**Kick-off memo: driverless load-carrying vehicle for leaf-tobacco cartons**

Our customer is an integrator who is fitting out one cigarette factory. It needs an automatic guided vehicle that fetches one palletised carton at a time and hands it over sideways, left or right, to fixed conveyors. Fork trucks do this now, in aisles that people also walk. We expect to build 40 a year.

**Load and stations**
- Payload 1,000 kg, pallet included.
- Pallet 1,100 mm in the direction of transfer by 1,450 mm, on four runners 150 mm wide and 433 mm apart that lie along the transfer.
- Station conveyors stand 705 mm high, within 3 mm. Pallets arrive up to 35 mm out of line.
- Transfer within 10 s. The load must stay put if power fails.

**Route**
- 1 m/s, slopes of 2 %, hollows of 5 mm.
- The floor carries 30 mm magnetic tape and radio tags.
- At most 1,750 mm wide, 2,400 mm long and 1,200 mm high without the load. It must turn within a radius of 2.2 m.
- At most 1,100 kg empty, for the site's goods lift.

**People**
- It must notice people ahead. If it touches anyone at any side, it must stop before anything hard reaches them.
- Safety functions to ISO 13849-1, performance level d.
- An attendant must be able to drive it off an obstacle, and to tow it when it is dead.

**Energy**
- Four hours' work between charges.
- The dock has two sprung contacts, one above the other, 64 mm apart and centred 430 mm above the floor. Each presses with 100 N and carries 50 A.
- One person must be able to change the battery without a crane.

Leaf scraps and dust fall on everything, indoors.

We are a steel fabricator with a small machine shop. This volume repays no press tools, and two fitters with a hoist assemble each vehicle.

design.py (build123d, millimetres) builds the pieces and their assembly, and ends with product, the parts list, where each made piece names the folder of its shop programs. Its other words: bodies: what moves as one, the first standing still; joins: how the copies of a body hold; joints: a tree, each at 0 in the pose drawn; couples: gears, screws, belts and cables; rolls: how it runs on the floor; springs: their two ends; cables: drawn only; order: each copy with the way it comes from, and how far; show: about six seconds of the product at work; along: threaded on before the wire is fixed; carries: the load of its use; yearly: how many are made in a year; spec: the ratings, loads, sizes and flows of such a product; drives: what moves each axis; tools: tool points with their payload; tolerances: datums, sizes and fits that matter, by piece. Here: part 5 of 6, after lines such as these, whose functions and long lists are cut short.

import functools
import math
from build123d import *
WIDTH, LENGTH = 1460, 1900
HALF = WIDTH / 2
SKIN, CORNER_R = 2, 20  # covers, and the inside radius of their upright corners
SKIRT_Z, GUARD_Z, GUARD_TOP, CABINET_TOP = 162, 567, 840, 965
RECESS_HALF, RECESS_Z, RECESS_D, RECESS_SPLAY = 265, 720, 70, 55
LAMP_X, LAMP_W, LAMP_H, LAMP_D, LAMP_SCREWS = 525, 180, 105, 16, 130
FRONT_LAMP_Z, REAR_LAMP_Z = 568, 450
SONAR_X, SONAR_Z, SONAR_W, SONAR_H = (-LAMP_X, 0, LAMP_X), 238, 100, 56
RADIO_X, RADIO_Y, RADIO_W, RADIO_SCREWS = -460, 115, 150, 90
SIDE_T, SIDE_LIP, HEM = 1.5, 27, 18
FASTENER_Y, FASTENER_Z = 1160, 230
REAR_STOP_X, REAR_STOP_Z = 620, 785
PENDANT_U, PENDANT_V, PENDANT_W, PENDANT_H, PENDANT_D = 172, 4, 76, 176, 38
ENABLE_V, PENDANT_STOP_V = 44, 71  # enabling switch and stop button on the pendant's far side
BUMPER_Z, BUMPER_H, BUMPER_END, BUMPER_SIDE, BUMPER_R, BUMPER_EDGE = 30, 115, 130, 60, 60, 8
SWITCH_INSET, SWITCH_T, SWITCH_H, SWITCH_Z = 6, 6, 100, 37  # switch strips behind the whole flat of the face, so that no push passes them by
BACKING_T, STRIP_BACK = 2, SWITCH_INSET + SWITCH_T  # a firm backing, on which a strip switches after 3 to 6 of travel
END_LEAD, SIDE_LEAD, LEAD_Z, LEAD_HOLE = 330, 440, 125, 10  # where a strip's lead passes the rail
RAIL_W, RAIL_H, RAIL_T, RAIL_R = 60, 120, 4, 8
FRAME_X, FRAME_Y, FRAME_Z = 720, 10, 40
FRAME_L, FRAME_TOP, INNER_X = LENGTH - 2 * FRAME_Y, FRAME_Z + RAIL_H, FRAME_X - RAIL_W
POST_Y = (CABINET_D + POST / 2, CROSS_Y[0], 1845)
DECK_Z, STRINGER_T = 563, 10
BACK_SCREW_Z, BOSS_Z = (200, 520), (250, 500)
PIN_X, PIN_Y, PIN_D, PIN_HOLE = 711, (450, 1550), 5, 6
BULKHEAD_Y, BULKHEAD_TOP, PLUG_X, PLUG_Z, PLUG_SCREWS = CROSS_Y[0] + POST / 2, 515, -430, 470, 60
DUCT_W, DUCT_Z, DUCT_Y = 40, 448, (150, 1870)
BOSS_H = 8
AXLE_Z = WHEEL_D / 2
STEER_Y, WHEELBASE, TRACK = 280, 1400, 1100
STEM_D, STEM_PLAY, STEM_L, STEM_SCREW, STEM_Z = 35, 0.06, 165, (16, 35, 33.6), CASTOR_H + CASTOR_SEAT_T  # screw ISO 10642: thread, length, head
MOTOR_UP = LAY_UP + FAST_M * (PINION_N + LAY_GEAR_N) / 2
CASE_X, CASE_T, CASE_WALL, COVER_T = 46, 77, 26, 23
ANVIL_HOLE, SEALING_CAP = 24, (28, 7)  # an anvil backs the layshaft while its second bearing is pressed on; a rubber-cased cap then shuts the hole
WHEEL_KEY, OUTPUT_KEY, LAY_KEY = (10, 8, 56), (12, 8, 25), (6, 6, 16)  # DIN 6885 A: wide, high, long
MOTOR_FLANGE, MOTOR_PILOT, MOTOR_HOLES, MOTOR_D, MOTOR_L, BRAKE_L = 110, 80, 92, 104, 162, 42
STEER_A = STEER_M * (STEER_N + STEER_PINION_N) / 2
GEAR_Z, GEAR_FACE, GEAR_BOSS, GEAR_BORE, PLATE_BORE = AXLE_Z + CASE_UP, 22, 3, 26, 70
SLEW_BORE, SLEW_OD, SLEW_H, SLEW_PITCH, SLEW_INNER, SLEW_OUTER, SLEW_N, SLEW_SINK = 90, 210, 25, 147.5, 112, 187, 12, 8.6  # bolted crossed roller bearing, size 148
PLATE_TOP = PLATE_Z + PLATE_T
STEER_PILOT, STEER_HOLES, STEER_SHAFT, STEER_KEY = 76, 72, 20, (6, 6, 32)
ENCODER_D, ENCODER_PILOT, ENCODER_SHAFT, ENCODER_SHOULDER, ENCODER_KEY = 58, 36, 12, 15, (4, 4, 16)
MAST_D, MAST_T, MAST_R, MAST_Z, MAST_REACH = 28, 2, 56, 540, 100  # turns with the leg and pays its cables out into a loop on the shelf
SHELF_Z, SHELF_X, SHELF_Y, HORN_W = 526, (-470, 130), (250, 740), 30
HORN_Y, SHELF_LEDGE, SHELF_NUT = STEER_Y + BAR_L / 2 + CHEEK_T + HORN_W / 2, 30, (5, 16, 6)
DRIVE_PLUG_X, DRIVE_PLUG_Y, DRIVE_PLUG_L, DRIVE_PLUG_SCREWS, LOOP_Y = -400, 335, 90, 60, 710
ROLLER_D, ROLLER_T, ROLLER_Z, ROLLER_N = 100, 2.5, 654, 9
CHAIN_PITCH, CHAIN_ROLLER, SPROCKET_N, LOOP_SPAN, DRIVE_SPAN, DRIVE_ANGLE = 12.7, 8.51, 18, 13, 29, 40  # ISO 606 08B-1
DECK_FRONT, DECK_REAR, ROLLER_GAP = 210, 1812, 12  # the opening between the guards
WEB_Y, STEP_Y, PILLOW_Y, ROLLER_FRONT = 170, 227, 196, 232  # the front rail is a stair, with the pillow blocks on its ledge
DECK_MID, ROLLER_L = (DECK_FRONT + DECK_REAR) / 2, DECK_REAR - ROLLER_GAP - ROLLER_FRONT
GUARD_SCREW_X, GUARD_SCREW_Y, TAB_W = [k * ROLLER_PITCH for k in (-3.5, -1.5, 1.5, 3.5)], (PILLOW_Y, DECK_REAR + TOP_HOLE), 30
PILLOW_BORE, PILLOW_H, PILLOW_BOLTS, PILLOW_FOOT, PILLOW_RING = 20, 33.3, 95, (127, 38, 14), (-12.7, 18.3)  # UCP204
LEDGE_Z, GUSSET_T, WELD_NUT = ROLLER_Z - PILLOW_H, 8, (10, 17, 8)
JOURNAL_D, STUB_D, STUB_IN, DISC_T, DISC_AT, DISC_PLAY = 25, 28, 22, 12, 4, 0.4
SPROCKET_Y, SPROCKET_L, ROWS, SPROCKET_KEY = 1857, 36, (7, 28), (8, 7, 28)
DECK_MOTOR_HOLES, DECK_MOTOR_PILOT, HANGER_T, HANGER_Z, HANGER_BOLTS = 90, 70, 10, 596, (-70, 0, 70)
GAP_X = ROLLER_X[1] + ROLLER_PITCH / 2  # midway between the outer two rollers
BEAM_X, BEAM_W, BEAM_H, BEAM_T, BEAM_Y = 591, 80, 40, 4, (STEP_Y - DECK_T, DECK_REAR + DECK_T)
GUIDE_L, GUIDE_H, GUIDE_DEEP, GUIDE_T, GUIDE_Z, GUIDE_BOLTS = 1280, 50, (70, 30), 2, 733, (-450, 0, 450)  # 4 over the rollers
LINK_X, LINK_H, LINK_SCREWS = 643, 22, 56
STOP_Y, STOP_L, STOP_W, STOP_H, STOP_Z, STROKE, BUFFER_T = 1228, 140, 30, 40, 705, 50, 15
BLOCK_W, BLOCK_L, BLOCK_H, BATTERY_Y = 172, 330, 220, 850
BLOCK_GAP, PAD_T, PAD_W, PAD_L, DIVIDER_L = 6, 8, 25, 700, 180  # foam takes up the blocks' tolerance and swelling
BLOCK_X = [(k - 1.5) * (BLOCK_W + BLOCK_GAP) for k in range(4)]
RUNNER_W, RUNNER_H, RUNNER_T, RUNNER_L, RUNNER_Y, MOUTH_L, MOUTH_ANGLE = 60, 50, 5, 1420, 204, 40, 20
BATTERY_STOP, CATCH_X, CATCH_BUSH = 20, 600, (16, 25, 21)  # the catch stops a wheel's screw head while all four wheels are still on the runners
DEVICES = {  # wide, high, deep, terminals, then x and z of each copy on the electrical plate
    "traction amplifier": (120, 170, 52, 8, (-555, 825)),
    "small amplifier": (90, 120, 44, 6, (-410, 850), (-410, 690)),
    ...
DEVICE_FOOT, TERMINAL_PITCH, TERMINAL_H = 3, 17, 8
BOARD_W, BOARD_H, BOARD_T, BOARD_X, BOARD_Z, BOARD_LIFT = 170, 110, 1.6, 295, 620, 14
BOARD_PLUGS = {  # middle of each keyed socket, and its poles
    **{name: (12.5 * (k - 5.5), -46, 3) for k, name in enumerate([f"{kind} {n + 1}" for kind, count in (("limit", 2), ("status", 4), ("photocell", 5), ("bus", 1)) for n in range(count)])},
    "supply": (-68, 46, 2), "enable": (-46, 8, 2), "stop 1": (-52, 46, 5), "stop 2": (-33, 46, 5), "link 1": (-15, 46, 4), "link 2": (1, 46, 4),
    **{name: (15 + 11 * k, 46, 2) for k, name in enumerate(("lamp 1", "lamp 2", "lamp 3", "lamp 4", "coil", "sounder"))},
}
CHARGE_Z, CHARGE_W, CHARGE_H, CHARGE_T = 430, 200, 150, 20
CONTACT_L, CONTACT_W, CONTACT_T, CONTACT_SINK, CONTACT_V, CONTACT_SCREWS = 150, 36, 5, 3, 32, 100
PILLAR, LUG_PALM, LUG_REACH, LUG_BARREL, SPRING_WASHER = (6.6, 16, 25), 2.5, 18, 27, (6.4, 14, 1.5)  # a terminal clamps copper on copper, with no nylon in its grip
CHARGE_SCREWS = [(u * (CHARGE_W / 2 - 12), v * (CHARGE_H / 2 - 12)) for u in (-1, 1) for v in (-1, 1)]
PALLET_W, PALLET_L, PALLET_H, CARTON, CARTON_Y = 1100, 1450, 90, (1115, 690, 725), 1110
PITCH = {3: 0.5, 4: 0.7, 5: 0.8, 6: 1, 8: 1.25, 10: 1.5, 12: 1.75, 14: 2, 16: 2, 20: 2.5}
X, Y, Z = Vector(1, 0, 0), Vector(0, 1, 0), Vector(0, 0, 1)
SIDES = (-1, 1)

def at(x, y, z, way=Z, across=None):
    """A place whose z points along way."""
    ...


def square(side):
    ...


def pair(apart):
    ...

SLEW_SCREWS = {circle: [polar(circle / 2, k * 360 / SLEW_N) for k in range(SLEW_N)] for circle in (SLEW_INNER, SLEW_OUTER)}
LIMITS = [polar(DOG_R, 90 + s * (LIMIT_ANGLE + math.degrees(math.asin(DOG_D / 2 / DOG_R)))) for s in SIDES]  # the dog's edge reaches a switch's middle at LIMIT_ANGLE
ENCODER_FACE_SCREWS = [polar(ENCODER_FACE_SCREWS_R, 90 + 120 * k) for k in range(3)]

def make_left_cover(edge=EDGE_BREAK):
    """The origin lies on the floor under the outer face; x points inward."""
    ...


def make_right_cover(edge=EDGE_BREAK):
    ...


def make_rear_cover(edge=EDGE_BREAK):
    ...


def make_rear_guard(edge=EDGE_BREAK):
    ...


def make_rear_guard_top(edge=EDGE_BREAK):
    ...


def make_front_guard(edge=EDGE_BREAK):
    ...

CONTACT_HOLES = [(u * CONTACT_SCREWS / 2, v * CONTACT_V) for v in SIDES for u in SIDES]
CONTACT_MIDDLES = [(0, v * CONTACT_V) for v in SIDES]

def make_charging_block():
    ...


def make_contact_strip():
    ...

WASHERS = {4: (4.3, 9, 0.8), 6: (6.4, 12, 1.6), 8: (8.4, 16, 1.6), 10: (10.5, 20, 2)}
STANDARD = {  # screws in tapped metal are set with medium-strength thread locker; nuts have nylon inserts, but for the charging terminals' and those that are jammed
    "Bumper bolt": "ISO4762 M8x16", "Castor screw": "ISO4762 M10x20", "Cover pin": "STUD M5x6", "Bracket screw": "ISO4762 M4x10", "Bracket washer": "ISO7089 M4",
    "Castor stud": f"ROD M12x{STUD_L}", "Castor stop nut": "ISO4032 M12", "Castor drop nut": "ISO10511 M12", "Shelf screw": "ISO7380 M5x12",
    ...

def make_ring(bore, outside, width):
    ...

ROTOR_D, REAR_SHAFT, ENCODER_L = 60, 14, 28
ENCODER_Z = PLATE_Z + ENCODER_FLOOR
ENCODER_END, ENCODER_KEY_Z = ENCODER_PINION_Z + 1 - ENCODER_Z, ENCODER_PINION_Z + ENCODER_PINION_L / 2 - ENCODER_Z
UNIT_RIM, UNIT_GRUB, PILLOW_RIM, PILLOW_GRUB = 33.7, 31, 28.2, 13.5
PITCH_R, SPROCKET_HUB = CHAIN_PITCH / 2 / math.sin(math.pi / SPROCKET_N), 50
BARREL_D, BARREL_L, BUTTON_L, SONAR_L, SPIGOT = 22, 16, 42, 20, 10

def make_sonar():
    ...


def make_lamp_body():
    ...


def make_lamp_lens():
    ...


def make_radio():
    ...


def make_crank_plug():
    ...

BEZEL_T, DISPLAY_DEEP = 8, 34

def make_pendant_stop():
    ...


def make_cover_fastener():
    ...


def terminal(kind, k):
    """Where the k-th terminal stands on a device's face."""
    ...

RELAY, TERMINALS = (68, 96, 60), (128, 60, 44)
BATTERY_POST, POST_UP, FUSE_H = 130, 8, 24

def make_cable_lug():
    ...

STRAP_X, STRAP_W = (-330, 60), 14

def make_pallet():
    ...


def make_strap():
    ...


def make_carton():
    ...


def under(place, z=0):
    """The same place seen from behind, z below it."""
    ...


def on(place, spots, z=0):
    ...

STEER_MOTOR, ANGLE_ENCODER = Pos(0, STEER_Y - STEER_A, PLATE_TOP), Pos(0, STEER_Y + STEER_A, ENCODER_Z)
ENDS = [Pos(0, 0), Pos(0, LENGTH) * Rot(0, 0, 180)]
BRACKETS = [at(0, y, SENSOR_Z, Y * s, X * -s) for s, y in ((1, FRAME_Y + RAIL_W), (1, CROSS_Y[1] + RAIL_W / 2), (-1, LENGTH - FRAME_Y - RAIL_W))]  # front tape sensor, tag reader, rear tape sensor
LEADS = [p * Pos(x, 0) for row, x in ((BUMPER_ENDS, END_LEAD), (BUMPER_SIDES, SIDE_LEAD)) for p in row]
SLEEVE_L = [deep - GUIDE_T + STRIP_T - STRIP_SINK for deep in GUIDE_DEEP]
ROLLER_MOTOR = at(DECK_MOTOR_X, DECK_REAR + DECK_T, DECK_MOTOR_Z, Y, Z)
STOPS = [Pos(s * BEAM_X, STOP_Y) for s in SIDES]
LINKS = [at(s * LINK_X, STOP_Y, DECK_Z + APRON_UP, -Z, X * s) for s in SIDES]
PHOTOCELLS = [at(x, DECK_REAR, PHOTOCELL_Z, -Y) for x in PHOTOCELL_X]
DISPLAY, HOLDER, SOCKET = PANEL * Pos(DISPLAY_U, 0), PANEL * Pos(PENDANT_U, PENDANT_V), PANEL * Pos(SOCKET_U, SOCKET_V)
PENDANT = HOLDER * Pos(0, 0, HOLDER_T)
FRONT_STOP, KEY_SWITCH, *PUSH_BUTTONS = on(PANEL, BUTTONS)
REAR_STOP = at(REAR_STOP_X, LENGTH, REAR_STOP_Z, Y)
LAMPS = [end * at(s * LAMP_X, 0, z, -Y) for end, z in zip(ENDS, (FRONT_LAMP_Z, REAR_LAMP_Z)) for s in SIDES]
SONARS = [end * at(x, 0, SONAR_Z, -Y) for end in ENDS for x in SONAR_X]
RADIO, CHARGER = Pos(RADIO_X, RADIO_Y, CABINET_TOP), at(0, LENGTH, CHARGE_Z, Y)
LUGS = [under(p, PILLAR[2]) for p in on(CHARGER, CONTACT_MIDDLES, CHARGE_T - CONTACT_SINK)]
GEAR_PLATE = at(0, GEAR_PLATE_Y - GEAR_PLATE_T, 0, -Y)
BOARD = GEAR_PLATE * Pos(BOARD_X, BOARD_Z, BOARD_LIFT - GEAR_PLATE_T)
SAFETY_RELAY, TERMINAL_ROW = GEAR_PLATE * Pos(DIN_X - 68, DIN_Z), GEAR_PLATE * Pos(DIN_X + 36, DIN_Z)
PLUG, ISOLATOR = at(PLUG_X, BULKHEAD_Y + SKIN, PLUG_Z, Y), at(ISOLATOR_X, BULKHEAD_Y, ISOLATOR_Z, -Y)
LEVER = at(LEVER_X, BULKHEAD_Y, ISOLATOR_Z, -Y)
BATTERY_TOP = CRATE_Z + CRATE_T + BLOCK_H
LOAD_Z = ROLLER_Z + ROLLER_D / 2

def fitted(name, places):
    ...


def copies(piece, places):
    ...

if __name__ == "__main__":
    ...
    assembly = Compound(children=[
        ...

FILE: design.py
        PENDANT * at(PENDANT_W / 2, PENDANT_STOP_V, PENDANT_D / 2, X) * make_pendant_stop(),  # Pendant stop-1
        *copies(make_lamp_body(), LAMPS),  # Lamp
        *copies(make_lamp_lens(), LAMPS),  # Lamp lens
        *fitted("Lamp screw", [p for lamp in LAMPS for p in on(under(lamp, SKIN), pair(LAMP_SCREWS))]),  # Lamp screw
        *copies(make_sonar(), SONARS),  # Ultrasonic sensor
        RADIO * make_radio(),  # Radio-1
        *fitted("Radio screw", on(under(RADIO, SKIN), pair(RADIO_SCREWS))),  # Radio screw
        Pos(0, STEER_Y - STEER_A, CABINET_TOP) * make_crank_plug(),  # Crank plug-1

        Pos(0, DECK_FRONT) * make_front_guard(),  # Front guard-1
        ENDS[1] * make_rear_guard(),  # Rear guard-1
        ENDS[1] * Pos(0, 0, GUARD_TOP - SKIN) * make_rear_guard_top(),  # Rear guard top-1
        *fitted("Guard screw", [Pos(x, y, GUARD_TOP) for y in GUARD_SCREW_Y for x in GUARD_SCREW_X]),  # Guard screw
        Pos(-HALF, 0) * make_left_cover(),  # Left cover-1
        Pos(HALF, 0) * make_right_cover(),  # Right cover-1
        *fitted("Cover pin", [at(s * PIN_X, y, DECK_Z + SIDE_T, -Z) for s in SIDES for y in PIN_Y]),  # Cover pin
        *copies(make_cover_fastener(), [at(s * HALF, FASTENER_Y, FASTENER_Z, X * s) for s in SIDES]),  # Cover fastener
        ENDS[1] * make_rear_cover(),  # Rear cover-1
        *fitted("Rear cover screw", [at(s * HALF, POST_Y[2], z, X * s) for s in SIDES for z in BOSS_Z]),  # Rear cover screw
        CHARGER * make_charging_block(),  # Charging block-1
        *copies(make_contact_strip(), on(CHARGER, CONTACT_MIDDLES, CHARGE_T - CONTACT_SINK)),  # Contact strip
        *fitted("Contact screw", on(CHARGER, CONTACT_HOLES, CHARGE_T - CONTACT_SINK + CONTACT_T)),  # Contact screw
        *fitted("Contact washer", [under(p) for p in on(CHARGER, CONTACT_HOLES)]),  # Contact washer
        *fitted("Contact nut", [under(p, WASHERS[6][2]) for p in on(CHARGER, CONTACT_HOLES)]),  # Contact nut
        *fitted("Terminal screw", on(CHARGER, CONTACT_MIDDLES, CHARGE_T - CONTACT_SINK + CONTACT_T)),  # Terminal screw
        *copies(make_ring(*PILLAR), [under(p) for p in LUGS]),  # Terminal pillar
        *copies(make_cable_lug(), LUGS),  # Cable lug
        *copies(make_ring(*SPRING_WASHER), [p * Pos(0, 0, LUG_PALM) for p in LUGS]),  # Terminal washer
        *fitted("Terminal nut", [p * Pos(0, 0, LUG_PALM + SPRING_WASHER[2]) for p in LUGS]),  # Terminal nut
        *fitted("Charging block screw", on(under(CHARGER, SKIN), CHARGE_SCREWS)),  # Charging block screw

        Pos(0, DECK_MID, LOAD_Z) * make_pallet(),  # Pallet-1
        Pos(0, CARTON_Y, LOAD_Z + PALLET_H) * make_carton(),  # Carton-1
        *copies(make_strap(), [Pos(x, CARTON_Y, LOAD_Z + PALLET_H) for x in STRAP_X]),  # Carton strap
    ])



RED, BLUE, ORANGE, GREY = "red rubber", "blue rubber", "orange rubber", "grey rubber"
OVER_DUCT, BEND = DUCT_Z + DUCT_W + 20, 3.5  # level at which cables cross into a duct; bend radius in diameters


def cable(d, finish, *corners, on_leg=0, radii=None):
    """Straight runs with rounded corners, some with radii of their own; the first on_leg corners turn with the steering."""
    points = [Vector(c) for c in corners]
    ways = [(b - a).normalized() for a, b in zip(points, points[1:])]
    through = [(0, points[0], ways[0])]
    for k, (point, a, b) in enumerate(zip(points[1:], ways, ways[1:]), 1):
        back = (radii or {}).get(k, BEND * d) * math.tan(math.radians(a.get_angle(b)) / 2)
        through += [(k, point - a * back, a), (k, point + b * back, b)]
    through.append((len(ways), points[-1], ways[-1]))
    return {"d": d, "finish": finish, "through": [["leg" if k < on_leg else "frame", [round(c, 2) for c in p], [round(c, 3) for c in way]] for k, p, way in through]}


def spot(place, x=0, y=0, z=0):
    return (place * Pos(x, y, z)).position


def pin(kind, k, copy=0):
    return spot(GEAR_PLATE * Pos(*DEVICES[kind][4 + copy], TERMINAL_H), *terminal(kind, k))


def relay(k, row):
    return spot(SAFETY_RELAY, 8 * (k - 3.5), row * (RELAY[1] / 2 - 7), RELAY[2])


def rail_terminal(k, row):
    return spot(TERMINAL_ROW, 8 * (k - 7.5), row * (TERMINALS[1] / 2 - 7), TERMINALS[2])


def board(plug):
    return spot(BOARD, *BOARD_PLUGS[plug][:2], BOARD_T)


def rise(start, end):
    """From a corner in the cabinet across, then up or down, and back into a terminal."""
    start = Vector(start)
    elbow = [(end.X, start.Y, start.Z)] if min(abs(end.X - start.X), abs(end.Z - start.Z)) > 66 else []
    return [start, *elbow, (end.X, start.Y, end.Z), end]


def jumper(start, end, lane, level=None):
    """From terminal to terminal, lane behind the front face."""
    out = Vector(start.X, lane, start.Z)
    return [start, *rise(out, end)] if level is None else [start, out, *rise((start.X, lane, level), end)]


def power_duct(column, row, y, end):
    """Into the left duct at y, forward along it, and on to a terminal."""
    x, z = DUCT_W - INNER_X - 7 - 11 * column, DUCT_Z + 8 + 12 * row
    return [(x, y, OVER_DUCT), (x, y - 90, z), *rise((x, 50 - 11 * column, z), end)]


def signal_duct(column, row, y, end, lane=110):
    x, z = INNER_X - DUCT_W + 6 + 8 * column, DUCT_Z + 6 + 8 * row
    return [(x, y, OVER_DUCT), (x, y - 60, z), *rise((x, lane - 8 * column, z), end)]


def tail(place, deep, clear):
    """The end of a unit that stands deep behind its mounting face, and the first corner of its cable."""
    return [spot(place, z=-deep), spot(place, z=-deep - clear)]


def battery_post(k, side, lift=0):
    return Vector(BLOCK_X[k], BATTERY_Y + side * BATTERY_POST, BATTERY_TOP + POST_UP + lift)


def steered(d, finish, start, in_mast, aside, onward, plugged=True):
    """From the leg up the mast and round the free loop on the shelf to the drive plug, and from there onward; aside is its place across the plug."""
    x, y, z = in_mast[0], STEER_Y + in_mast[1], MAST_Z - in_mast[1]
    far, mouth = DRIVE_PLUG_X + aside, STEER_Y + MAST_REACH
    leg = cable(d, finish, *start, (x, y, z), (x, mouth, z), on_leg=len(start) + 2, radii={len(start): MAST_R - in_mast[1]})
    leg["through"] += [["frame", [(x + far) / 2, LOOP_Y, z], [-1, 0, 0]], ["frame", [far, DRIVE_PLUG_Y + DRIVE_PLUG_L / 2, z], [0, -1, 0]]]
    frame = cable(d, finish, (far, DRIVE_PLUG_Y - DRIVE_PLUG_L / 2, z), (far, SHELF_Y[0] - 10, z), *onward)
    return [leg, frame] if plugged else [leg | {"through": leg["through"] + frame["through"]}]


def to_amplifier(portal_x, lane, k):
    return [(portal_x, STEP_Y, OVER_DUCT), *rise((portal_x, lane, OVER_DUCT), pin("traction amplifier", k))]


def guard(k):
    return pin("safety controller", k)


def strip_lead(k, deep):
    """From the back of a switch strip through its backing, up over its carrier and through the rail."""
    back, z = STRIP_BACK - deep, SWITCH_Z + SWITCH_H / 2
    return [spot(LEADS[k], 0, y, z) for y, z in ((back, z), (back + 16, z), (back + 16, LEAD_Z), (RAIL_W + 80, LEAD_Z))]


def panel_wire(k, button, side):
    clear, end = 10 + 3 * k, DISPLAY * Pos(60 - 14 * k, 40 - 20 * k + 4 * side)
    return cable(2, BLUE if side < 0 else RED, *tail(button * Pos(0, 4 * side), BUTTON_L, clear), *tail(end, DISPLAY_DEEP, BUTTON_L - DISPLAY_DEEP + clear)[::-1])


def from_panel(place, deep, level, lane, end):
    start, corner = tail(place, deep, 24)
    return [start, corner, (corner.X, 85, level), (RECESS_HALF + 20, 85, level), *rise((RECESS_HALF + 75, lane, level), end)]


MOTOR_TOP, UNDER_GEAR = AXLE_Z + MOTOR_UP + MOTOR_D / 2, GEAR_Z - 19
BRAKE_X, SHAFT_ENCODER_X = CASE_X - MOTOR_L - BRAKE_L / 2, CASE_X - MOTOR_L - BRAKE_L - ENCODER_L / 2
PLUG_Y, GAP_Y = BULKHEAD_Y + SKIN, DECK_REAR + 24
ISOLATOR_OUT, ISOLATOR_IN = (spot(ISOLATOR * Pos(0, 0, TERMINAL_H), *terminal("isolator", k)) for k in (0, 1))
LEVER_WIRE, LEVER_SWITCH = (spot(LEVER * Pos(0, 0, TERMINAL_H), *terminal("brake lever", k)) for k in (0, 1))

FRONT_LEAD, REAR_LEAD, LEFT_LEAD, RIGHT_LEAD = (strip_lead(k, deep) for k, deep in enumerate((BUMPER_END, BUMPER_END, BUMPER_SIDE, BUMPER_SIDE)))
ROLLER_BOX = spot(ROLLER_MOTOR, 0, -65, -230)
CONTACT_ENDS = [spot(lug, LUG_REACH, 0, LUG_BARREL) for lug in LUGS]
GLAND = PENDANT * Pos(0, -PENDANT_H / 2 - 14, PENDANT_D / 2 + 1)

# 48 V, 100 Ah: four blocks in series > terminal fuse 125 A > battery plug > isolator > main fuse 100 A > main contactor > branch fuses. 25 mm2 cores, 100 A peak.
#   The precharge unit bridges the contactor with 22 ohms, 2.3 A, and lets its coil pull in only once the amplifiers' capacitors stand at 95 %.
#   63 A > traction amplifier (80 A peak) > drive plug > traction motor, 4 x 6 mm2; its brake and its encoder each have a cable of their own.
#     All three are chain cables, and bend, without twist and to no less than 70 radius, in a free loop 880 long between mast and plug.
#   20 A > servo amplifier 1 (25 A peak) > roller motor, 2 x 2.5 mm2, and in the same sheath its brake and its encoder
#   20 A > servo amplifier 2 (25 A peak) > steering motor, 4 x 2.5 mm2, and its feedback
#   10 A, ahead of the contactor > converter, which the key switch turns on in both its working positions.  Contact strips > charging contactor > fuse 63 A > battery; the strips are dead until it closes.
# 24 V, 10 A from the converter > fused terminal row > computer, I/O board, safety controller, safety relay. The bus cables carry it on to the amplifiers' logic, the sensors, the terminal and the radio, and to no brake.
#   computer: amplifiers, angle encoder and both tape sensors on CAN, of which it steers by the leading one; I/O board, tag reader, terminal and pendant on RS-485; radio on Ethernet
#   I/O board: inputs for 4 status lines of the safety controller, 2 steering limit switches, 2 station links and 4 stop end switches;
#              H-bridges, limited to 1.3 A, for the 2 stop actuators; low-side outputs for 4 lamps, sounder, station links and the charging contactor's coil
#   At the bottom of its stroke an actuator's end switch passes the bridge's output from the motor to the holding brake, 0.2 A; reversed or dead, the bridge frees it.
#   The rollers back the pallet off a stop before it is lowered. No stop rises, and the vehicle stands.
#   operator terminal: inputs for the start, halt and power buttons
# Stop circuit: both stop buttons and the safety controller's outputs, two channels each > safety relay. The reset button re-arms it only while the main contactor's mirror contact is closed.
#   Its contacts cut the precharge unit and the contactor's coil, both safe torque off channels of all three amplifiers, the only supply of both brakes (two in series) and the H-bridges';
#   springs then close the brakes and raise the load stops.
#   The safety controller trips it when a bumper's switch strip is pressed, cut or shorted (8.2 kilohms at each one's end), when the brake lever is up, when the pendant's stop button is pressed,
#   or when the traction encoder shows more than these, of which a stop has 0.124 s of dead time and then 1.05 m/s2:
#     1 m/s with the wheel within 3 degrees of straight and the three leading ultrasonic sensors sound and clear for 2 m (laden it stops in 0.6 m);
#     0.25 m/s otherwise (6 mm to switch and 61 to stop, 70 down a 2 % slope, of the end bumpers' 96 of air);
#     a limit by the angle encoder, 0.25 m/s at 10 degrees, 0.12 at 30 and 0.07 at full lock (6 mm to switch and 14 of a flank's swing, of the side bumpers' 26 of air).
#   With the key at manual (two channels) it keeps the relay open unless the pendant's three-position enabling switch is held half way (two channels). While that is held, it passes over the strips
#   and ultrasonic sensors, so that reset re-arms the relay against an obstacle; the pendant then steers, and drives at 0.05 m/s at most, and never toward a pressed end strip. Stop buttons always act.
# Both poles are isolated from the frame. Each lead is drawn to its terminal or socket; plugs, lugs, boots, ties and the covers' service loops are left out
cables = [
    *[cable(9, RED, battery_post(k, side), battery_post(k, side, 36), battery_post(k + 1, side, 36), battery_post(k + 1, side)) for k, side in enumerate((1, -1, 1))],
    cable(9, RED, battery_post(0, -1, FUSE_H), (BLOCK_X[0], BATTERY_Y - BATTERY_POST, PLUG_Z), (PLUG_X + 11, BATTERY_Y - BATTERY_POST, PLUG_Z), (PLUG_X + 11, PLUG_Y + 60, PLUG_Z)),
    cable(9, BLUE, battery_post(3, -1), (BLOCK_X[3], BATTERY_Y - BATTERY_POST, PLUG_Z), (PLUG_X - 11, PLUG_Y + 140, PLUG_Z), (PLUG_X - 11, PLUG_Y + 60, PLUG_Z)),
    cable(9, RED, (PLUG_X + 8, PLUG_Y - 24, PLUG_Z), (PLUG_X + 8, 525, PLUG_Z), (PLUG_X + 8, 525, ISOLATOR_IN.Z), (ISOLATOR_IN.X, 525, ISOLATOR_IN.Z), ISOLATOR_IN),
    cable(9, RED, ISOLATOR_OUT, (ISOLATOR_OUT.X, 470, ISOLATOR_OUT.Z), (ISOLATOR_OUT.X, 470, OVER_DUCT), *power_duct(0, 1, 470, pin("fuse block", 2))),
    cable(9, BLUE, (PLUG_X - 8, PLUG_Y - 24, PLUG_Z), (PLUG_X - 8, 500, PLUG_Z + 20), *power_duct(1, 1, 500, pin("fuse block", 3))),
    cable(9, RED, *jumper(pin("fuse block", 1), pin("contactor", 1, 1), 50)),
    cable(9, RED, *jumper(pin("contactor", 0, 1), pin("fuse block", 5), 38)),
    *[cable(3, RED, *jumper(pin("precharge", k), pin("contactor", k, 1), 72)) for k in (0, 1)],
    cable(12, ORANGE, *jumper(pin("fuse block", 6), pin("traction amplifier", 5), 26)),
    cable(8, ORANGE, *jumper(pin("fuse block", 7), pin("small amplifier", 3, 0), 62, 700)),
    cable(8, ORANGE, *jumper(pin("fuse block", 8), pin("small amplifier", 3, 1), 42, 660)),
    cable(7, ORANGE, *jumper(pin("fuse block", 9), pin("converter", 0), 64, 530)),
    *[cable(9, finish, end, (end.X, y, end.Z), (PLUG_X, y, OVER_DUCT), *power_duct(column, 0, y, pin(*to)))
      for finish, end, y, column, to in zip((RED, BLUE), CONTACT_ENDS, (1700, 1730), (0, 1), (("contactor", 0, 0), ("fuse block", 4)))],
    cable(9, RED, *jumper(pin("contactor", 1, 0), pin("fuse block", 0), 28, 500)),

    *steered(12, ORANGE, [(5, STEER_Y, MOTOR_TOP + 12)], (5, 0), -10, to_amplifier(-170, 38, 3)),
    *steered(5, GREY, [(BRAKE_X, STEER_Y - 7, MOTOR_TOP - 1.5), (BRAKE_X, STEER_Y - 7, UNDER_GEAR), (-3.5, STEER_Y - 7, UNDER_GEAR)], (-3.5, -7), 4, to_amplifier(-152, 58, 2)),
    *steered(6, "green rubber", [(SHAFT_ENCODER_X, STEER_Y, AXLE_Z + MOTOR_UP + 29), (SHAFT_ENCODER_X, STEER_Y, UNDER_GEAR), (-6, STEER_Y, UNDER_GEAR)], (-6, 0), 13, to_amplifier(-140, 16, 1)),
    *steered(5, "black plastic", [(BRAKE_X, STEER_Y + MOTOR_D / 2 + 8, z) for z in (AXLE_Z + MOTOR_UP + 15, UNDER_GEAR)] + [(-3.5, STEER_Y + 7, UNDER_GEAR)], (-3.5, 7), -42,  # the brake's Bowden cable
            [(LEVER_WIRE.X, SHELF_Y[0] - 10, LEVER_WIRE.Z), LEVER_WIRE], plugged=False),
    cable(8, ORANGE, *jumper(spot(STEER_MOTOR, -10, -40, 190), pin("small amplifier", 2, 1), 33)),
    cable(6, "green rubber", *jumper(spot(STEER_MOTOR, 10, -40, 190), pin("small amplifier", 1, 1), 16)),
    cable(10, ORANGE, ROLLER_BOX, (0, ROLLER_BOX.Y, ROLLER_BOX.Z), (PLUG_X, ROLLER_BOX.Y, OVER_DUCT), *power_duct(2, 0, ROLLER_BOX.Y, pin("small amplifier", 0, 0))),
    cable(6, GREY, spot(STOPS[0], 21, 0, 400), spot(STOPS[0], 70, 0, 400), spot(STOPS[0], 70, -110, OVER_DUCT), *power_duct(2, 1, STOP_Y - 110, board("stop 1"))),
    cable(6, GREY, spot(STOPS[1], -21, 0, 400), spot(STOPS[1], -70, 0, 400), spot(STOPS[1], -70, -110, OVER_DUCT), *signal_duct(0, 3, STOP_Y - 110, board("stop 2"))),

    cable(7, RED, *jumper(pin("converter", 1), rail_terminal(0, -1), 62, 520)),
    cable(5, RED, *jumper(rail_terminal(12, 1), pin("computer", 8), 62)),
    cable(6, RED, *jumper(rail_terminal(2, 1), board("supply"), 54, 735)),
    cable(4, RED, *jumper(rail_terminal(6, -1), relay(7, -1), 68)),
    cable(4, RED, *jumper(rail_terminal(5, 1), guard(4), 58)),
    cable(6, "violet rubber", *jumper(pin("computer", 0), pin("small amplifier", 5, 1), 24, 700)),
    cable(6, "violet rubber", *jumper(pin("small amplifier", 4, 1), pin("small amplifier", 5, 0), 70)),
    cable(6, "violet rubber", *jumper(pin("small amplifier", 4, 0), pin("traction amplifier", 4), 60)),
    cable(4, "violet rubber", *jumper(pin("computer", 1), board("bus 1"), 70)),
    cable(6, "violet rubber", spot(ANGLE_ENCODER, ENCODER_D / 2, 0, 33), spot(ANGLE_ENCODER, 170, 0, 33), *rise((170, 46, ENCODER_Z + 33), pin("computer", 2))),
    cable(5, "violet rubber", spot(BRACKETS[0], 0, 30, 11), (0, FRAME_Y + RAIL_W + 11, 190), (0, 56, 300), *rise((0, 56, 400), pin("computer", 3))),
    cable(5, "violet rubber", spot(BRACKETS[1], 0, 30, 40), (0, 1560, 325), (GAP_X, 1560, 325), (GAP_X, 1560, OVER_DUCT), *signal_duct(1, 2, 1560, pin("computer", 4), 72)),
    cable(5, "violet rubber", spot(BRACKETS[2], 0, 30, 11), spot(BRACKETS[2], 0, 315, 11), (GAP_X, 1600, 340), (GAP_X, 1600, OVER_DUCT), *signal_duct(0, 2, 1600, pin("computer", 9), 56)),
    cable(6, "violet rubber", *from_panel(DISPLAY * Pos(-50, -40), DISPLAY_DEEP, 728, 56, pin("computer", 5))),
    cable(6, "violet rubber", *from_panel(SOCKET, 25, 716, 40, pin("computer", 6))),
    cable(5, "green rubber", *tail(RADIO, SPIGOT, 20), (RADIO_X, 50, CABINET_TOP - SPIGOT - 20), *rise((RADIO_X, 50, 712), pin("computer", 7))),
    *[panel_wire(k, button, side) for k, button in enumerate(PUSH_BUTTONS[1:], 2) for side in SIDES],
    *[cable(2, RED, *from_panel(KEY_SWITCH * Pos(4 * side, 0), BUTTON_L, 700 + 3 * side, 76, pin("converter", k))[:3], *rise((pin("converter", k).X, 85, 700 + 3 * side), pin("converter", k)))
      for k, side in zip((2, 3), SIDES)],
    cable(6, "#b9c4a8 rubber", spot(GLAND), spot(GLAND, y=-40), (195, -24, 600), (205, -16, 330), (190, -20, 158), (135, -20, 158), (125, -14, 330), (140, -18, 560), spot(SOCKET, z=63), spot(SOCKET, z=28)),

    cable(6, "yellow rubber", *from_panel(FRONT_STOP, BUTTON_L, 750, 48, relay(0, 1))),
    cable(6, "yellow rubber", *tail(REAR_STOP, BUTTON_L, 23), (GAP_X - 15, LENGTH - BUTTON_L - 23, REAR_STOP_Z), (GAP_X - 15, LENGTH - BUTTON_L - 23, OVER_DUCT),
          *signal_duct(3, 3, LENGTH - BUTTON_L - 23, relay(6, -1), 84)),
    *[cable(2, "yellow rubber", *from_panel(PUSH_BUTTONS[0] * Pos(4 * side, 0), BUTTON_L, 762 + 3 * side, 72, relay(k, 1))) for k, side in zip((1, 3), SIDES)],
    cable(4, "yellow rubber", *from_panel(KEY_SWITCH * Pos(0, 5), BUTTON_L, 740, 30, guard(19))),  # automatic or manual
    *[cable(4, "yellow rubber", *from_panel(SOCKET * Pos(6 * side, 0), 25, 698 + 4 * side, 22 + 4 * side, guard(k))) for k, side in zip((20, 21), SIDES)],  # the pendant's enabling switch and stop button
    cable(5, "yellow rubber", *jumper(guard(3), relay(2, 1), 64)),
    cable(4, "yellow rubber", *jumper(pin("contactor", 3, 1), relay(2, -1), 22, 540)),  # mirror contact
    cable(5, "yellow rubber", *jumper(relay(1, -1), board("enable"), 46, 555)),
    cable(5, "yellow rubber", *jumper(relay(0, -1), pin("precharge", 3), 16, 545)),
    cable(4, "yellow rubber", *jumper(pin("precharge", 2), pin("contactor", 2, 1), 68)),
    *[cable(5, "yellow rubber", *jumper(relay(k, 1), end, 10, 660 - 7 * n))  # safe torque off
      for n, (k, end) in enumerate(((4, pin("traction amplifier", 0)), (5, pin("small amplifier", 1, 0)), (6, pin("small amplifier", 0, 1))))],
    *[cable(4, "yellow rubber", *jumper(relay(k, -1), end, 10, 565 - 6 * k)) for k, end in ((3, pin("traction amplifier", 6)), (4, pin("small amplifier", 2, 0)))],  # the brakes' supply
    cable(5, "green rubber", *jumper(pin("traction amplifier", 7), guard(0), 20, 690)),  # the traction encoder's sine and cosine
    cable(5, "green rubber", spot(ANGLE_ENCODER, ENCODER_D / 2, 0, 42), spot(ANGLE_ENCODER, 185, 0, 42), *rise((185, 38, ENCODER_Z + 42), guard(1))),
    cable(4, "yellow rubber", LEVER_SWITCH, (LEVER_SWITCH.X, 550, LEVER_SWITCH.Z), (-GAP_X, 550, OVER_DUCT), *power_duct(0, 2, 550, guard(2))),
    cable(4, "yellow rubber", *FRONT_LEAD, (END_LEAD, FRONT_LEAD[-1].Y, 200), *rise((END_LEAD, 32, 300), guard(5))),
    cable(4, "yellow rubber", *REAR_LEAD, (REAR_LEAD[-1].X, REAR_LEAD[-1].Y, OVER_DUCT), *power_duct(2, 2, REAR_LEAD[-1].Y, guard(6))),
    cable(4, "yellow rubber", *LEFT_LEAD, (LEFT_LEAD[-1].X, LEFT_LEAD[-1].Y, OVER_DUCT), *power_duct(0.5, 2, LEFT_LEAD[-1].Y, guard(7))),
    cable(4, "yellow rubber", *RIGHT_LEAD, (RIGHT_LEAD[-1].X, RIGHT_LEAD[-1].Y, OVER_DUCT), *signal_duct(1, 3, RIGHT_LEAD[-1].Y, guard(8), 60)),
    *[cable(4, "yellow rubber", *tail(sonar, SONAR_L, 16 + 5 * k), *rise(spot(sonar, 0, 100 + 10 * k, -SONAR_L - 16 - 5 * k), guard(9 + k))) for k, sonar in enumerate(SONARS[:3])],
    *[cable(4, "yellow rubber", *tail(sonar, SONAR_L, 15), spot(sonar, 0, 70 + 6 * k, -SONAR_L - 15), (GAP_X + 10 + 6 * k, LENGTH - SONAR_L - 15, SONAR_Z + 70 + 6 * k),
            (GAP_X + 10 + 6 * k, 1660 + 10 * k, SONAR_Z + 70 + 6 * k), (GAP_X + 10 + 6 * k, 1660 + 10 * k, OVER_DUCT), *signal_duct(k + 1, 1, 1660 + 10 * k, guard(12 + k), 52)) for k, sonar in enumerate(SONARS[3:])],

    *[cable(3, GREY, *jumper(guard(15 + k), board(f"status {k + 1}"), 14 + 4 * k, 680 - 5 * k)) for k in range(4)],
    *[cable(4, GREY, (x, STEER_Y + y, PLATE_TOP + 26), (x, STEER_Y + y, PLATE_TOP + 45), *rise((x, 60 + 6 * k, PLATE_TOP + 45), board(f"limit {k + 1}"))) for k, (x, y) in enumerate(LIMITS[::-1])],
    *[cable(4, GREY, *tail(cell, 32, 24), (cell.position.X, DECK_REAR + 56, GUIDE_Z + 5 * k), (GAP_X - 8 + 5 * k, DECK_REAR + 56, GUIDE_Z + 5 * k), (GAP_X - 8 + 5 * k, GAP_Y, GUIDE_Z + 5 * k),
            (GAP_X - 8 + 5 * k, GAP_Y, OVER_DUCT), *signal_duct(k % 4, k // 4, GAP_Y, board(f"photocell {k + 1}"))) for k, cell in enumerate(PHOTOCELLS)],
    cable(4, GREY, spot(LINKS[0], z=LINK_H + SPIGOT), *power_duct(1, 2, STOP_Y, board("link 1"))),
    cable(4, GREY, spot(LINKS[1], z=LINK_H + SPIGOT), *signal_duct(2, 3, STOP_Y, board("link 2"))),
    *[cable(4, "black rubber", spot(lamp, z=-SPIGOT), *rise(spot(lamp, z=-34 - 40 * k), board(f"lamp {k + 1}"))) for k, lamp in enumerate(LAMPS[:2])],
    *[cable(4, "black rubber", spot(lamp, z=-SPIGOT), spot(lamp, z=-160 - 10 * k), spot(lamp, 0, OVER_DUCT - REAR_LAMP_Z, -160 - 10 * k), *signal_duct(2 + k, 2, LENGTH - 160 - 10 * k, board(f"lamp {k + 3}")))
      for k, lamp in enumerate(LAMPS[2:])],
    cable(4, "black rubber", *jumper(board("coil"), pin("contactor", 2, 0), 58, 700)),
    cable(4, "black rubber", *jumper(board("sounder"), pin("sounder", 0), 76)),
]


# ---------------------------------------------------------------- product

def many(name, last, first=1):
    return [f"{name}-{k}" for k in range(first, last + 1)]


def made(material, finish, *names):
    return {name: {"folder": name.lower().replace(" ", "_"), "material": material, "finish": finish} for name in names}


def bought(name, material, finish, grams, *threads, **more):
    return {"bought": name, "material": material, "finish": finish, "grams": grams, **({"threads": list(threads)} if threads else {}), **more}


def thread(d, start, end, male=False, pitch=None):
    return {"male": male, "d": d, "pitch": pitch or PITCH[d], "from": list(start), "to": list(end)}


def tapped(d, spots, start, end):
    return [thread(d, (u, v, start), (u, v, end)) for u, v in spots]


def put(names, way=None, travel=60, **more):
    step = {"put": [names] if isinstance(names, str) else names, **more}
    return step | {"from": list(way), "travel": travel} if way else step


def group(name, *steps):
    return {"group": name, "steps": list(steps)}


def both_sides(name, count, way, travel=60):
    """The left half of the copies, then the right half: way holds for the right, mirrored for the left."""
    return [put(many(name, count // 2), (-way.X, way.Y, way.Z), travel), put(many(name, count, count // 2 + 1), way, travel)]


def hinge(name, parent, child, point, axis, **more):
    return {"name": name, "type": "hinge", "on": parent, "moves": child, "at": list(point), "axis": list(axis), **more}


WHITE, BLACK, DARK, STEEL, ZINC = "#e9ece6 paint", "#1c1d1e paint", "#3c4442 paint", "bright steel", "zinc steel"
BARREL = thread(BARREL_D, (0, 0, -BARREL_L), (0, 0, 0), True, 1.5)
TRACTION = "servo motor 48 V 1.5 kW 3000 rpm, 4.8 N m, with 24 V spring-applied brake 6 N m with hand release, and safety sine-cosine encoder"
STEERING = "planetary servo gear motor 48 V 400 W 3000 rpm, 75:1, with hexagon socket 6 in its rear shaft end for a hand crank"
CONVEYOR = "planetary DC gear motor 48 V 370 W 1500 rpm, 35:1, with 24 V spring-applied brake and incremental encoder"
ACTUATOR = "ball-screw linear actuator 24 V 30 W, 200 N, stroke 50, back-driven by 25 N, with end switches and power-on holding brake 24 V 5 W"
ENCODER = "multi-turn absolute safety encoder 58 mm, 24 V, CANopen and SSI, shaft 12 with keyway and M5 end thread"
SLEWING = "bolted crossed roller bearing 90 x 210 x 25, static 76.8 kN"
UNIT = "two-bolt flange ball bearing, series 205, bore 25, with set screw"
PILLOW = "pillow block UCP204, shaft 20, 33.3 high, bolts 95 apart, sealed and greased for life"
CASTOR = "swivel castor 100 x 50, polyurethane, 500 kg, 140 high, plate 135 x 110"
TRAY_BEARING = "sealed ball bearing 6300-2RS, 10 x 35 x 11"
PLUNGER = "index plunger M16x1.5, pin 8, travel 8, no rest position"
E_STOP = "latching mushroom emergency stop switch 22 mm, 2 NC"
BUTTON = "industrial push button 22 mm, momentary, 1 NO"
KEY_LOCK = "key selector switch 22 mm, three positions (off, automatic, manual), 3 NO and 1 NC"
LAMP = "amber LED indicator lamp 24 V 3 W, 180 x 105, with brass inserts"
TERMINAL = "operator terminal 5.7 inch with 12 keys, 24 V 8 W"
HAND_UNIT = "hand pendant with keypad, three-position enabling switch and stop button, two channels each, 24 V"
GRUB = [thread(6, (SPROCKET_HUB / 2, 0, SPROCKET_L / 2), (JOURNAL_D / 2 + 3, 0, SPROCKET_L / 2))]

pieces = {
    **made("mild steel S235", BLACK, "Side rail", "End rail", "Cross member", "Post", "Stringer", "Base plate", "Bulkhead", "Bridge cheek", "Bridge bar", "Wheel housing",
           "Battery runner", "Keeper", "Fork top", "Fork cheek", "Outer fork cheek", "Steering plate", "Deck beam", "Motor hanger", "Battery tray", "Battery clamp",
           "Bridge strut", "Cable shelf", "Castor arm", "Castor barrel", "Lifting lug", "Battery stop", "Battery handle", "Cable mast", "Mast foot", "Beam end", "Stop barrel"),
    **made("mild steel S235", DARK, "Front deck rail", "Deck gusset", "Rear deck rail", "Front guide rail", "Guide rail"),
    **made("mild steel S235", ZINC, "End carrier", "Side carrier", "End washer", "Encoder washer", "Stop bar", "Castor seat"),
    **made("mild steel S235", WHITE, "Cabinet upright"),
    **made("mild steel S235", STEEL, "Shim"),
    **made("mild steel S235", "#78837d paint", "Roller tube", "Roller disc", "Idle stub", "Drive stub"),
    **made("steel DC01", WHITE, "Cabinet shell", "Cabinet top", "Panel slope", "Recess cheek", "Cabinet back", "Left cover", "Right cover", "Rear cover", "Rear guard", "Rear guard top", "Front guard"),
    **made("steel DC01", BLACK, "Debris tray", "Stop apron", "Pendant holder"),
    **made("steel C45", STEEL, "Rear axle", "Axle collar", "Axle bush", "Castor stem"),
    **made("alloy steel 42CrMo4", STEEL, "Wheel shaft", "Steering gear", "Steering pinion", "Encoder pinion", "Stop rod"),
    **made("case-hardening steel 16MnCr5", STEEL, "Output gear", "Lay gear", "Layshaft", "Motor pinion"),
    **made("cast iron", "cast iron", "Drive wheel", "Rear wheel"),
    **made("aluminium 6061-T6", "aluminium", "Gear case", "Gear cover", "Bearing cap", "Encoder flange"),
    **made("aluminium 5052-H32", "aluminium", "Sensor bracket", "Electrical plate"),
    **made("aluminium 5052-H32", "#4d625e paint", "Operator panel"),
    **made("PC", "grey plastic", "End backing", "Side backing"),
    **made("PA6", "black plastic", "Charging block"),
    **made("PA6", "grey plastic", "Guide strip"),
    **made("copper", "tin", "Contact strip"),
    **made("foam", "#232221 rubber", "End bumper", "Side bumper"),
    **made("foam", "black rubber", "Panel gasket"),
    **made("spring steel", STEEL, "Stop spring", "Castor spring"),
    **made("FR4", "green plastic", "IO board"),
    **{name: {"bought": size} for name, size in STANDARD.items()},
    "Weld boss": bought("round weld nut M6, 16 x 8", "mild steel S235", BLACK, 11, *tapped(6, [(0, 0)], BOSS_H, 0)),
    "Weld nut": bought("hexagon weld nut DIN 929 M10", "mild steel S235", DARK, 11, *tapped(10, [(0, 0)], 0, WELD_NUT[2])),
    "Shelf nut": bought("round weld nut M5, 16 x 6", "mild steel S235", BLACK, 8.5, *tapped(5, [(0, 0)], 0, SHELF_NUT[2])),
    "Catch bush": bought("weld-on bush M16 x 1.5 for an index plunger, 25 x 21", "mild steel S235", BLACK, 48, thread(16, (0, 0, CATCH_BUSH[2]), (0, 0, 0), pitch=1.5)),
    "Battery catch": bought(PLUNGER, "steel", "black steel", 35, thread(16, (0, 0, 0), (0, 0, -CATCH_BUSH[2] - RUNNER_T), True, 1.5)),
    "Battery catch pin": bought(PLUNGER, "steel and PA6", "black plastic", 35),
    "Battery lock screw": bought("shoulder screw ISO 7379 8x10-M6", "steel", "black steel", 11, thread(6, (0, 0, 0), (0, 0, -11), True)),
    "Tray wheel inner ring": bought(TRAY_BEARING, "bearing steel", STEEL, 15),
    "Tray wheel outer ring": bought(TRAY_BEARING, "bearing steel", STEEL, 38),
    "Battery pad": bought(f"self-adhesive EPDM foam tape {PAD_W} x {PAD_T}, {PAD_L} long", "foam", "black rubber", 20),
    "Battery divider": bought(f"self-adhesive EPDM foam tape {PAD_W} x {PAD_T}, {DIVIDER_L} long", "foam", "black rubber", 5),
    "Castor plate": bought(CASTOR, "steel", ZINC, 800),
    "Castor fork": bought(CASTOR, "steel", ZINC, 1200),
    "Castor wheel": bought(CASTOR, "polyurethane on cast iron", "#b06a32 plastic", 1300),
    "Castor bush": bought("flanged composite bush 35 x 39 x 26, flange 47", "steel, bronze and PTFE", "grey steel", 55),
    "Stem screw": bought("countersunk socket screw ISO 10642 M16x35, 10.9", "steel", "black steel", 72, thread(STEM_SCREW[0], (0, 0, -9), (0, 0, -STEM_SCREW[1]), True)),
    "Back washer": bought("hardened heavy washer DIN 6340 M8, 8.4 x 23 x 4", "steel", "black steel", 11),
    "Stop buffer": bought(f"cellular polyurethane buffer pad {STOP_L} x {STOP_H} x {BUFFER_T}, 7 kN at 9 mm", "polyurethane foam", "#d8cfa8 rubber", 42),
    "Apron spacer": bought("steel spacer sleeve 4.5 x 10 x 36", "steel", ZINC, 18),
    "Cone spacer": bought("ground steel spacer sleeve 40 x 46 x 30", "steel", STEEL, 92),
    "Terminal pillar": bought("tinned copper spacer 6.6 x 16 x 25", "copper", "tin", 37),
    "Cable lug": bought("right-angle tubular cable lug 25 mm2, M6", "copper", "tin", 16),
    "Terminal washer": bought("conical spring washer DIN 6796 M6, 6.4 x 14 x 1.5, 2 high when free", "spring steel", ZINC, 1.4),
    "Steering stop sleeve": bought("hardened steel spacer sleeve 10.5 x 16 x 12", "steel", STEEL, 11),
    "Front guide sleeve": bought(f"steel spacer sleeve 9 x 12 x {SLEEVE_L[0]}", "steel", ZINC, 32),
    "Guide sleeve": bought(f"steel spacer sleeve 9 x 12 x {SLEEVE_L[1]}", "steel", ZINC, 16),
    "Edge clip": bought("clip-on edge protector for 2 mm sheet, 530 long", "PVC on a steel clip", "black plastic", 35),
    "End switch strip": bought("sealed safety switch strip 100 x 6 x 1750, 30 N, with 8.2 kilohm end resistor", "rubber EPDM", "grey rubber", 870),
    "Side switch strip": bought("sealed safety switch strip 100 x 6 x 1880, 30 N, with 8.2 kilohm end resistor", "rubber EPDM", "grey rubber", 930),
    "Mast grommet": bought("bell-mouthed rubber end grommet for 28 mm tube", "rubber EPDM", "black rubber", 7),
    "Lead sleeve": bought("rubber grommet sleeve 6 x 10 x 62", "rubber EPDM", "black rubber", 4),
    "Earthing strap": bought("conductive rubber earthing strap 26 x 3, 175 long", "rubber", "black rubber", 17),
    "Tape sensor": bought("magnetic tape guide sensor 160 mm, 24 V, CANopen", "aluminium", "blue paint", 220),
    "Tag reader": bought("RFID floor tag reader 24 V", "PBT", "yellow plastic", 240),
    "Cable duct": bought("steel cable trunking 40 x 40", "galvanised steel", ZINC, 2350),
    "Tyre": bought("press-on polyurethane tyre 250 x 80, bore 200, 1400 kg", "polyurethane on a steel band", "#b06a32 plastic", 2900),
    "Rear bearing inner ring": bought("sealed ball bearing 6207-2RS, 35 x 72 x 17", "bearing steel", STEEL, 100),
    "Rear bearing outer ring": bought("sealed ball bearing 6207-2RS, 35 x 72 x 17", "bearing steel", STEEL, 190),
    "Lay bearing inner ring": {"bought": "BEARING 6004"},
    "Lay bearing outer ring": {"bought": "BEARING 6004"},
    "Inner taper cone": bought("taper roller bearing 30209, 45 x 85 x 20.75", "bearing steel 100Cr6", STEEL, 322),
    "Inner taper cup": bought("taper roller bearing 30209, 45 x 85 x 20.75", "bearing steel 100Cr6", STEEL, 158),
    "Outer taper cone": bought("taper roller bearing 32207, 35 x 72 x 24.25", "bearing steel 100Cr6", STEEL, 288),
    "Outer taper cup": bought("taper roller bearing 32207, 35 x 72 x 24.25", "bearing steel 100Cr6", STEEL, 142),
    "Lock washer": bought("wedge lock washer pair M12", "steel", ZINC, 3),
    "Lay spacer": bought("support ring 20 x 26 x 2", "steel", STEEL, 3),
    "Wheel seal": bought("shaft seal 42 x 62 x 7", "rubber NBR", "black rubber", 19),
    "Motor seal": bought("shaft seal 35 x 52 x 7", "rubber FKM", "brown rubber", 14),
    "Sealing cap": bought("gearbox end cap {} x {}, steel cup in rubber".format(*SEALING_CAP), "rubber NBR", "black rubber", 6),
    "Cover O-ring": bought("O-ring 265 x 2.4", "rubber NBR", "black rubber", 5),
    "Oil plug": bought("oil plug M10 x 1.5 with captive sealing washer", "steel", ZINC, 10, thread(10, (0, 0, 0), (0, 0, -10), True)),
    "Cap O-ring": bought("O-ring 79.6 x 2.4", "rubber NBR", "black rubber", 2),
    "Breather": bought("breather plug M10 x 1.5 with splash baffle", "brass", "brass", 16, thread(10, (0, 0, 0), (0, 0, -10), True)),
    "Pinion pin": bought("spring pin ISO 8752 3 x 20", "spring steel", STEEL, 0.6),
    **{name: bought("parallel key DIN 6885 A {} x {} x {}".format(*key), "steel C45", STEEL, round(0.0075 * math.prod(key)))
       for name, key in (("Wheel key", WHEEL_KEY), ("Output key", OUTPUT_KEY), ("Lay key", LAY_KEY), ("Steering key", STEER_KEY), ("Encoder key", ENCODER_KEY), ("Sprocket key", SPROCKET_KEY))},
    "Traction stator": bought(TRACTION, "aluminium, steel and copper", BLACK, 5200),
    "Traction rotor": bought(TRACTION, "steel and magnets", STEEL, 2400),
    "Traction brake": bought(TRACTION, "steel and copper", ZINC, 1350),
    "Traction brake disc": bought(TRACTION, "steel and linings", "black linings", 140),
    "Traction encoder": bought(TRACTION, "aluminium", "red paint", 150),
    "Slewing inner ring": bought(SLEWING, "bearing steel", STEEL, 1859, *tapped(8, SLEW_SCREWS[SLEW_INNER], SLEW_H, 0)),
    "Slewing outer ring": bought(SLEWING, "bearing steel", STEEL, 3041),
    "Steering motor": bought(STEERING, "steel and aluminium", BLACK, 4300),
    "Steering motor shaft": bought(STEERING, "steel", STEEL, 480),
    "Angle encoder": bought(ENCODER, "aluminium", "aluminium", 300, *tapped(4, ENCODER_FACE_SCREWS, 0, 9)),
    "Angle encoder shaft": bought(ENCODER, "stainless steel", STEEL, 95, *tapped(5, [(0, 0)], ENCODER_END, ENCODER_END + 12)),
    "Limit switch": bought("inductive proximity switch M12, range 4 mm, 24 V, NC", "brass", "nickel", 30, thread(12, (0, 0, 18), (0, 0, -30), True, 1)),
    "Limit switch nut": bought("thin nut M12 x 1", "brass", "nickel", 5, thread(12, (0, 0, 0), (0, 0, 4), pitch=1)),
    "Flange bearing": bought(UNIT, "cast iron", "green paint", 535),
    "Flange bearing ring": bought(UNIT, "bearing steel 100Cr6", STEEL, 86, thread(6, (UNIT_RIM / 2, 0, UNIT_GRUB), (JOURNAL_D / 2, 0, UNIT_GRUB))),
    "Pillow block": bought(PILLOW, "cast iron", "green paint", 588),
    "Pillow block ring": bought(PILLOW, "bearing steel 100Cr6", STEEL, 72, thread(6, (PILLOW_RIM / 2, 0, PILLOW_GRUB), (PILLOW_BORE / 2, 0, PILLOW_GRUB))),
    "Twin sprocket": bought("double sprocket for two chains 08B-1, 18 teeth, bore 25, keyway 8", "steel C45", STEEL, 600, *GRUB),
    "Motor sprocket": bought("sprocket 08B-1, 18 teeth, bore 25, keyway 8", "steel C45", STEEL, 500, *GRUB),
    "Chain loop": bought(f"roller chain 08B-1, {2 * LOOP_SPAN + SPROCKET_N} pitches", "steel", "grey steel", 390),
    "Drive chain": bought(f"roller chain 08B-1, {2 * DRIVE_SPAN + SPROCKET_N} pitches", "steel", "grey steel", 680),
    "Roller motor": bought(CONVEYOR, "steel and aluminium", "#2d5f8a paint", 9800, *tapped(8, square(DECK_MOTOR_HOLES), 0, -12)),
    "Roller motor shaft": bought(CONVEYOR, "steel", STEEL, 750),
    "Stop actuator": bought(ACTUATOR, "aluminium", "aluminium", 760),
    "Stop actuator rod": bought(ACTUATOR, "stainless steel", "chrome", 300, *tapped(8, [(0, 0)], STOP_Z - DECK_Z + BEAM_H, STOP_Z - DECK_Z + BEAM_H - 16)),
    "Stop bush": bought("flanged composite bush 25 x 28 x 21.5, flange 35", "steel, bronze and PTFE", "grey steel", 24),
    "Photocell": bought("diffuse photocell M18, 24 V, PNP, range set by a screw", "brass", "nickel", 40, thread(18, (0, 0, 0), (0, 0, -32), True, 1)),
    "Photocell nut": bought("thin nut M18 x 1", "brass", "nickel", 8, thread(18, (0, 0, 0), (0, 0, 4), pitch=1)),
    "Station link": bought("infrared data link 24 V, 8 bit", "ABS", "black plastic", 110, *tapped(4, [(0, v) for v, _ in pair(LINK_SCREWS)], 0, 11)),
    "Battery": bought("sealed lead traction battery 12 V 100 Ah", "lead in ABS", "dark grey plastic", 31000, *tapped(8, [(0, v) for v, _ in pair(2 * BATTERY_POST)], BLOCK_H + POST_UP, BLOCK_H + POST_UP - 12)),
    "Battery fuse": bought("battery terminal fuse 58 V 125 A, M8, with cap", "ceramic and copper", "red plastic", 70, thread(8, (0, 0, 0), (0, 0, -10), True)),
    "Battery plug": bought("two-pole battery connector 48 V 175 A, bulkhead type", "PC and copper", "blue plastic", 260),
    "Traction amplifier": bought("servo amplifier 48 V, 40 A rated, 80 A peak, with separately fed brake output and safe torque off", "aluminium", "aluminium", 1300),
    "Servo amplifier": bought("servo amplifier 48 V, 12 A rated, 25 A peak, with separately fed brake output and safe torque off", "aluminium", "aluminium", 520),
    "Contactor": bought("DC contactor 48 V 125 A, coil 24 V 7 W, with mirror contact", "PA6 and copper", "black plastic", 430),
    "Fuse block": bought("fuse block 48 V with minus bar: main fuse 100 A, branches 63, 20, 20 and 10 A, charging 63 A", "PA6 and copper", "black plastic", 380),
    "Isolator": bought("battery isolator switch 48 V 150 A", "PA6 and copper", "red plastic", 210),
    "Converter": bought("isolated DC converter 48 V to 24 V 240 W, with remote on", "aluminium", "aluminium", 560),
    "Vehicle computer": bought("fanless vehicle computer 24 V 15 W, CAN, RS-485 and Ethernet", "aluminium", "dark grey paint", 1400),
    "Precharge unit": bought("precharge unit 48 V, 22 ohms, with voltage check and coil output", "PA6 and aluminium", "grey plastic", 140),
    "Safety controller": bought("safety controller 24 V, PL d, with speed and angle monitor, 6 OSSD and 4 switch strip inputs, and two-channel inputs for mode, enabling switch and stop", "PA6", "yellow plastic", 520),
    "Brake lever": bought("over-centre hand lever for a Bowden cable, with switch, 2 NC", "steel and PA6", "red plastic", 260),
    "Drive plug": bought("hybrid motor connector, 4 x 80 A and 12 signal poles, surface housing with strain relief", "PA6 and copper", "grey plastic", 220),
    "Sounder": bought("warning sounder 24 V 1 W", "ABS", "black plastic", 60),
    "DIN rail": bought("top-hat rail EN 60715 35 x 7.5 x 244", "steel", ZINC, 83),
    "Safety relay": bought("two-channel safety relay 24 V, 6 NO, with feedback loop and manual reset, rail clip", "PA6", "yellow plastic", 400),
    "Terminal row": bought("row of 16 fused terminals 24 V, rail clip", "PA6", "grey plastic", 240),
    "Display": bought(TERMINAL, "ABS", "#3a4c4a plastic", 650),
    "Display screen": bought(TERMINAL, "glass", "#7aa6d6 plastic", 50),
    "Stop button": bought(E_STOP, "PA6", "black plastic", 42, BARREL),
    "Stop button head": bought(E_STOP, "PA6", "red plastic", 14),
    "Key switch": bought(KEY_LOCK, "PA6", "black plastic", 45, BARREL),
    "Key switch key": bought(KEY_LOCK, "brass", "chrome", 20),
    "Push button": bought(BUTTON, "PA6", "black plastic", 30, BARREL),
    **{name: bought(BUTTON, "PC", finish, 4) for name, finish in (("Reset cap", "#b98078 plastic"), ("Start cap", "#7fd060 plastic"), ("Halt cap", "#7a1f1c plastic"), ("Power cap", "#1f6b3a plastic"))},
    "Pendant socket": bought("circular connector 22 mm, 12 poles, with its plug", "zinc", "nickel", 45, BARREL),
    "Panel nut": bought("panel nut M22 x 1.5", "PA6", "grey plastic", 3, thread(BARREL_D, (0, 0, 0), (0, 0, 6), pitch=1.5)),
    "Pendant": bought(HAND_UNIT, "ABS", "black plastic", 320),
    "Pendant keypad": bought(HAND_UNIT, "PC", "#5f8a7c plastic", 25),
    "Enabling switch": bought(HAND_UNIT, "PA6", "black plastic", 20),
    "Pendant stop": bought(HAND_UNIT, "PA6", "red plastic", 15),
    "Lamp": bought(LAMP, "ABS", "black plastic", 210, *tapped(5, pair(LAMP_SCREWS), 0, 11)),
    "Lamp lens": bought(LAMP, "PC", "#ffa000 plastic", 60),
    "Ultrasonic sensor": bought("self-testing ultrasonic safety sensor 24 V, 2 m, PL d, 2 OSSD", "ABS", "black plastic", 70, BARREL),
    "Radio": bought("radio modem 24 V 3 W with two whip aerials", "aluminium", "black paint", 260, *tapped(5, pair(RADIO_SCREWS), 0, 11)),
    "Crank plug": bought("rubber hole plug for a 22 mm hole in 2 mm sheet", "rubber EPDM", "black rubber", 6),
    "Cover fastener": bought("wing-head panel screw M8 x 16", "steel and PA6", "black plastic", 20, thread(8, (0, 0, 0), (0, 0, -16), True)),
    "Pallet": bought(f"pallet {PALLET_W} x {PALLET_L} with four runners", "pine", "#b9c0b2 paint", 32000, prop=True),
    "Carton": bought("carton of leaf tobacco, 200 kg", "card", "#9a7640 paint", 200000, prop=True),
    "Carton strap": bought("packing strap 14 mm", "PP", "black plastic", 40, prop=True, flexible=True),
}


def roller(k):
    """The welded pieces of roller k: tube, disc and stub at the front, disc and stub at the rear."""
    return f"Roller tube-{k}", f"Roller disc-{2 * k - 1}", f"Idle stub-{k}", f"Roller disc-{2 * k}", f"Drive stub-{k}"

ROLLERS = range(1, ROLLER_N + 1)
SIDE_NAMES = ((1, "left"), (2, "right"))
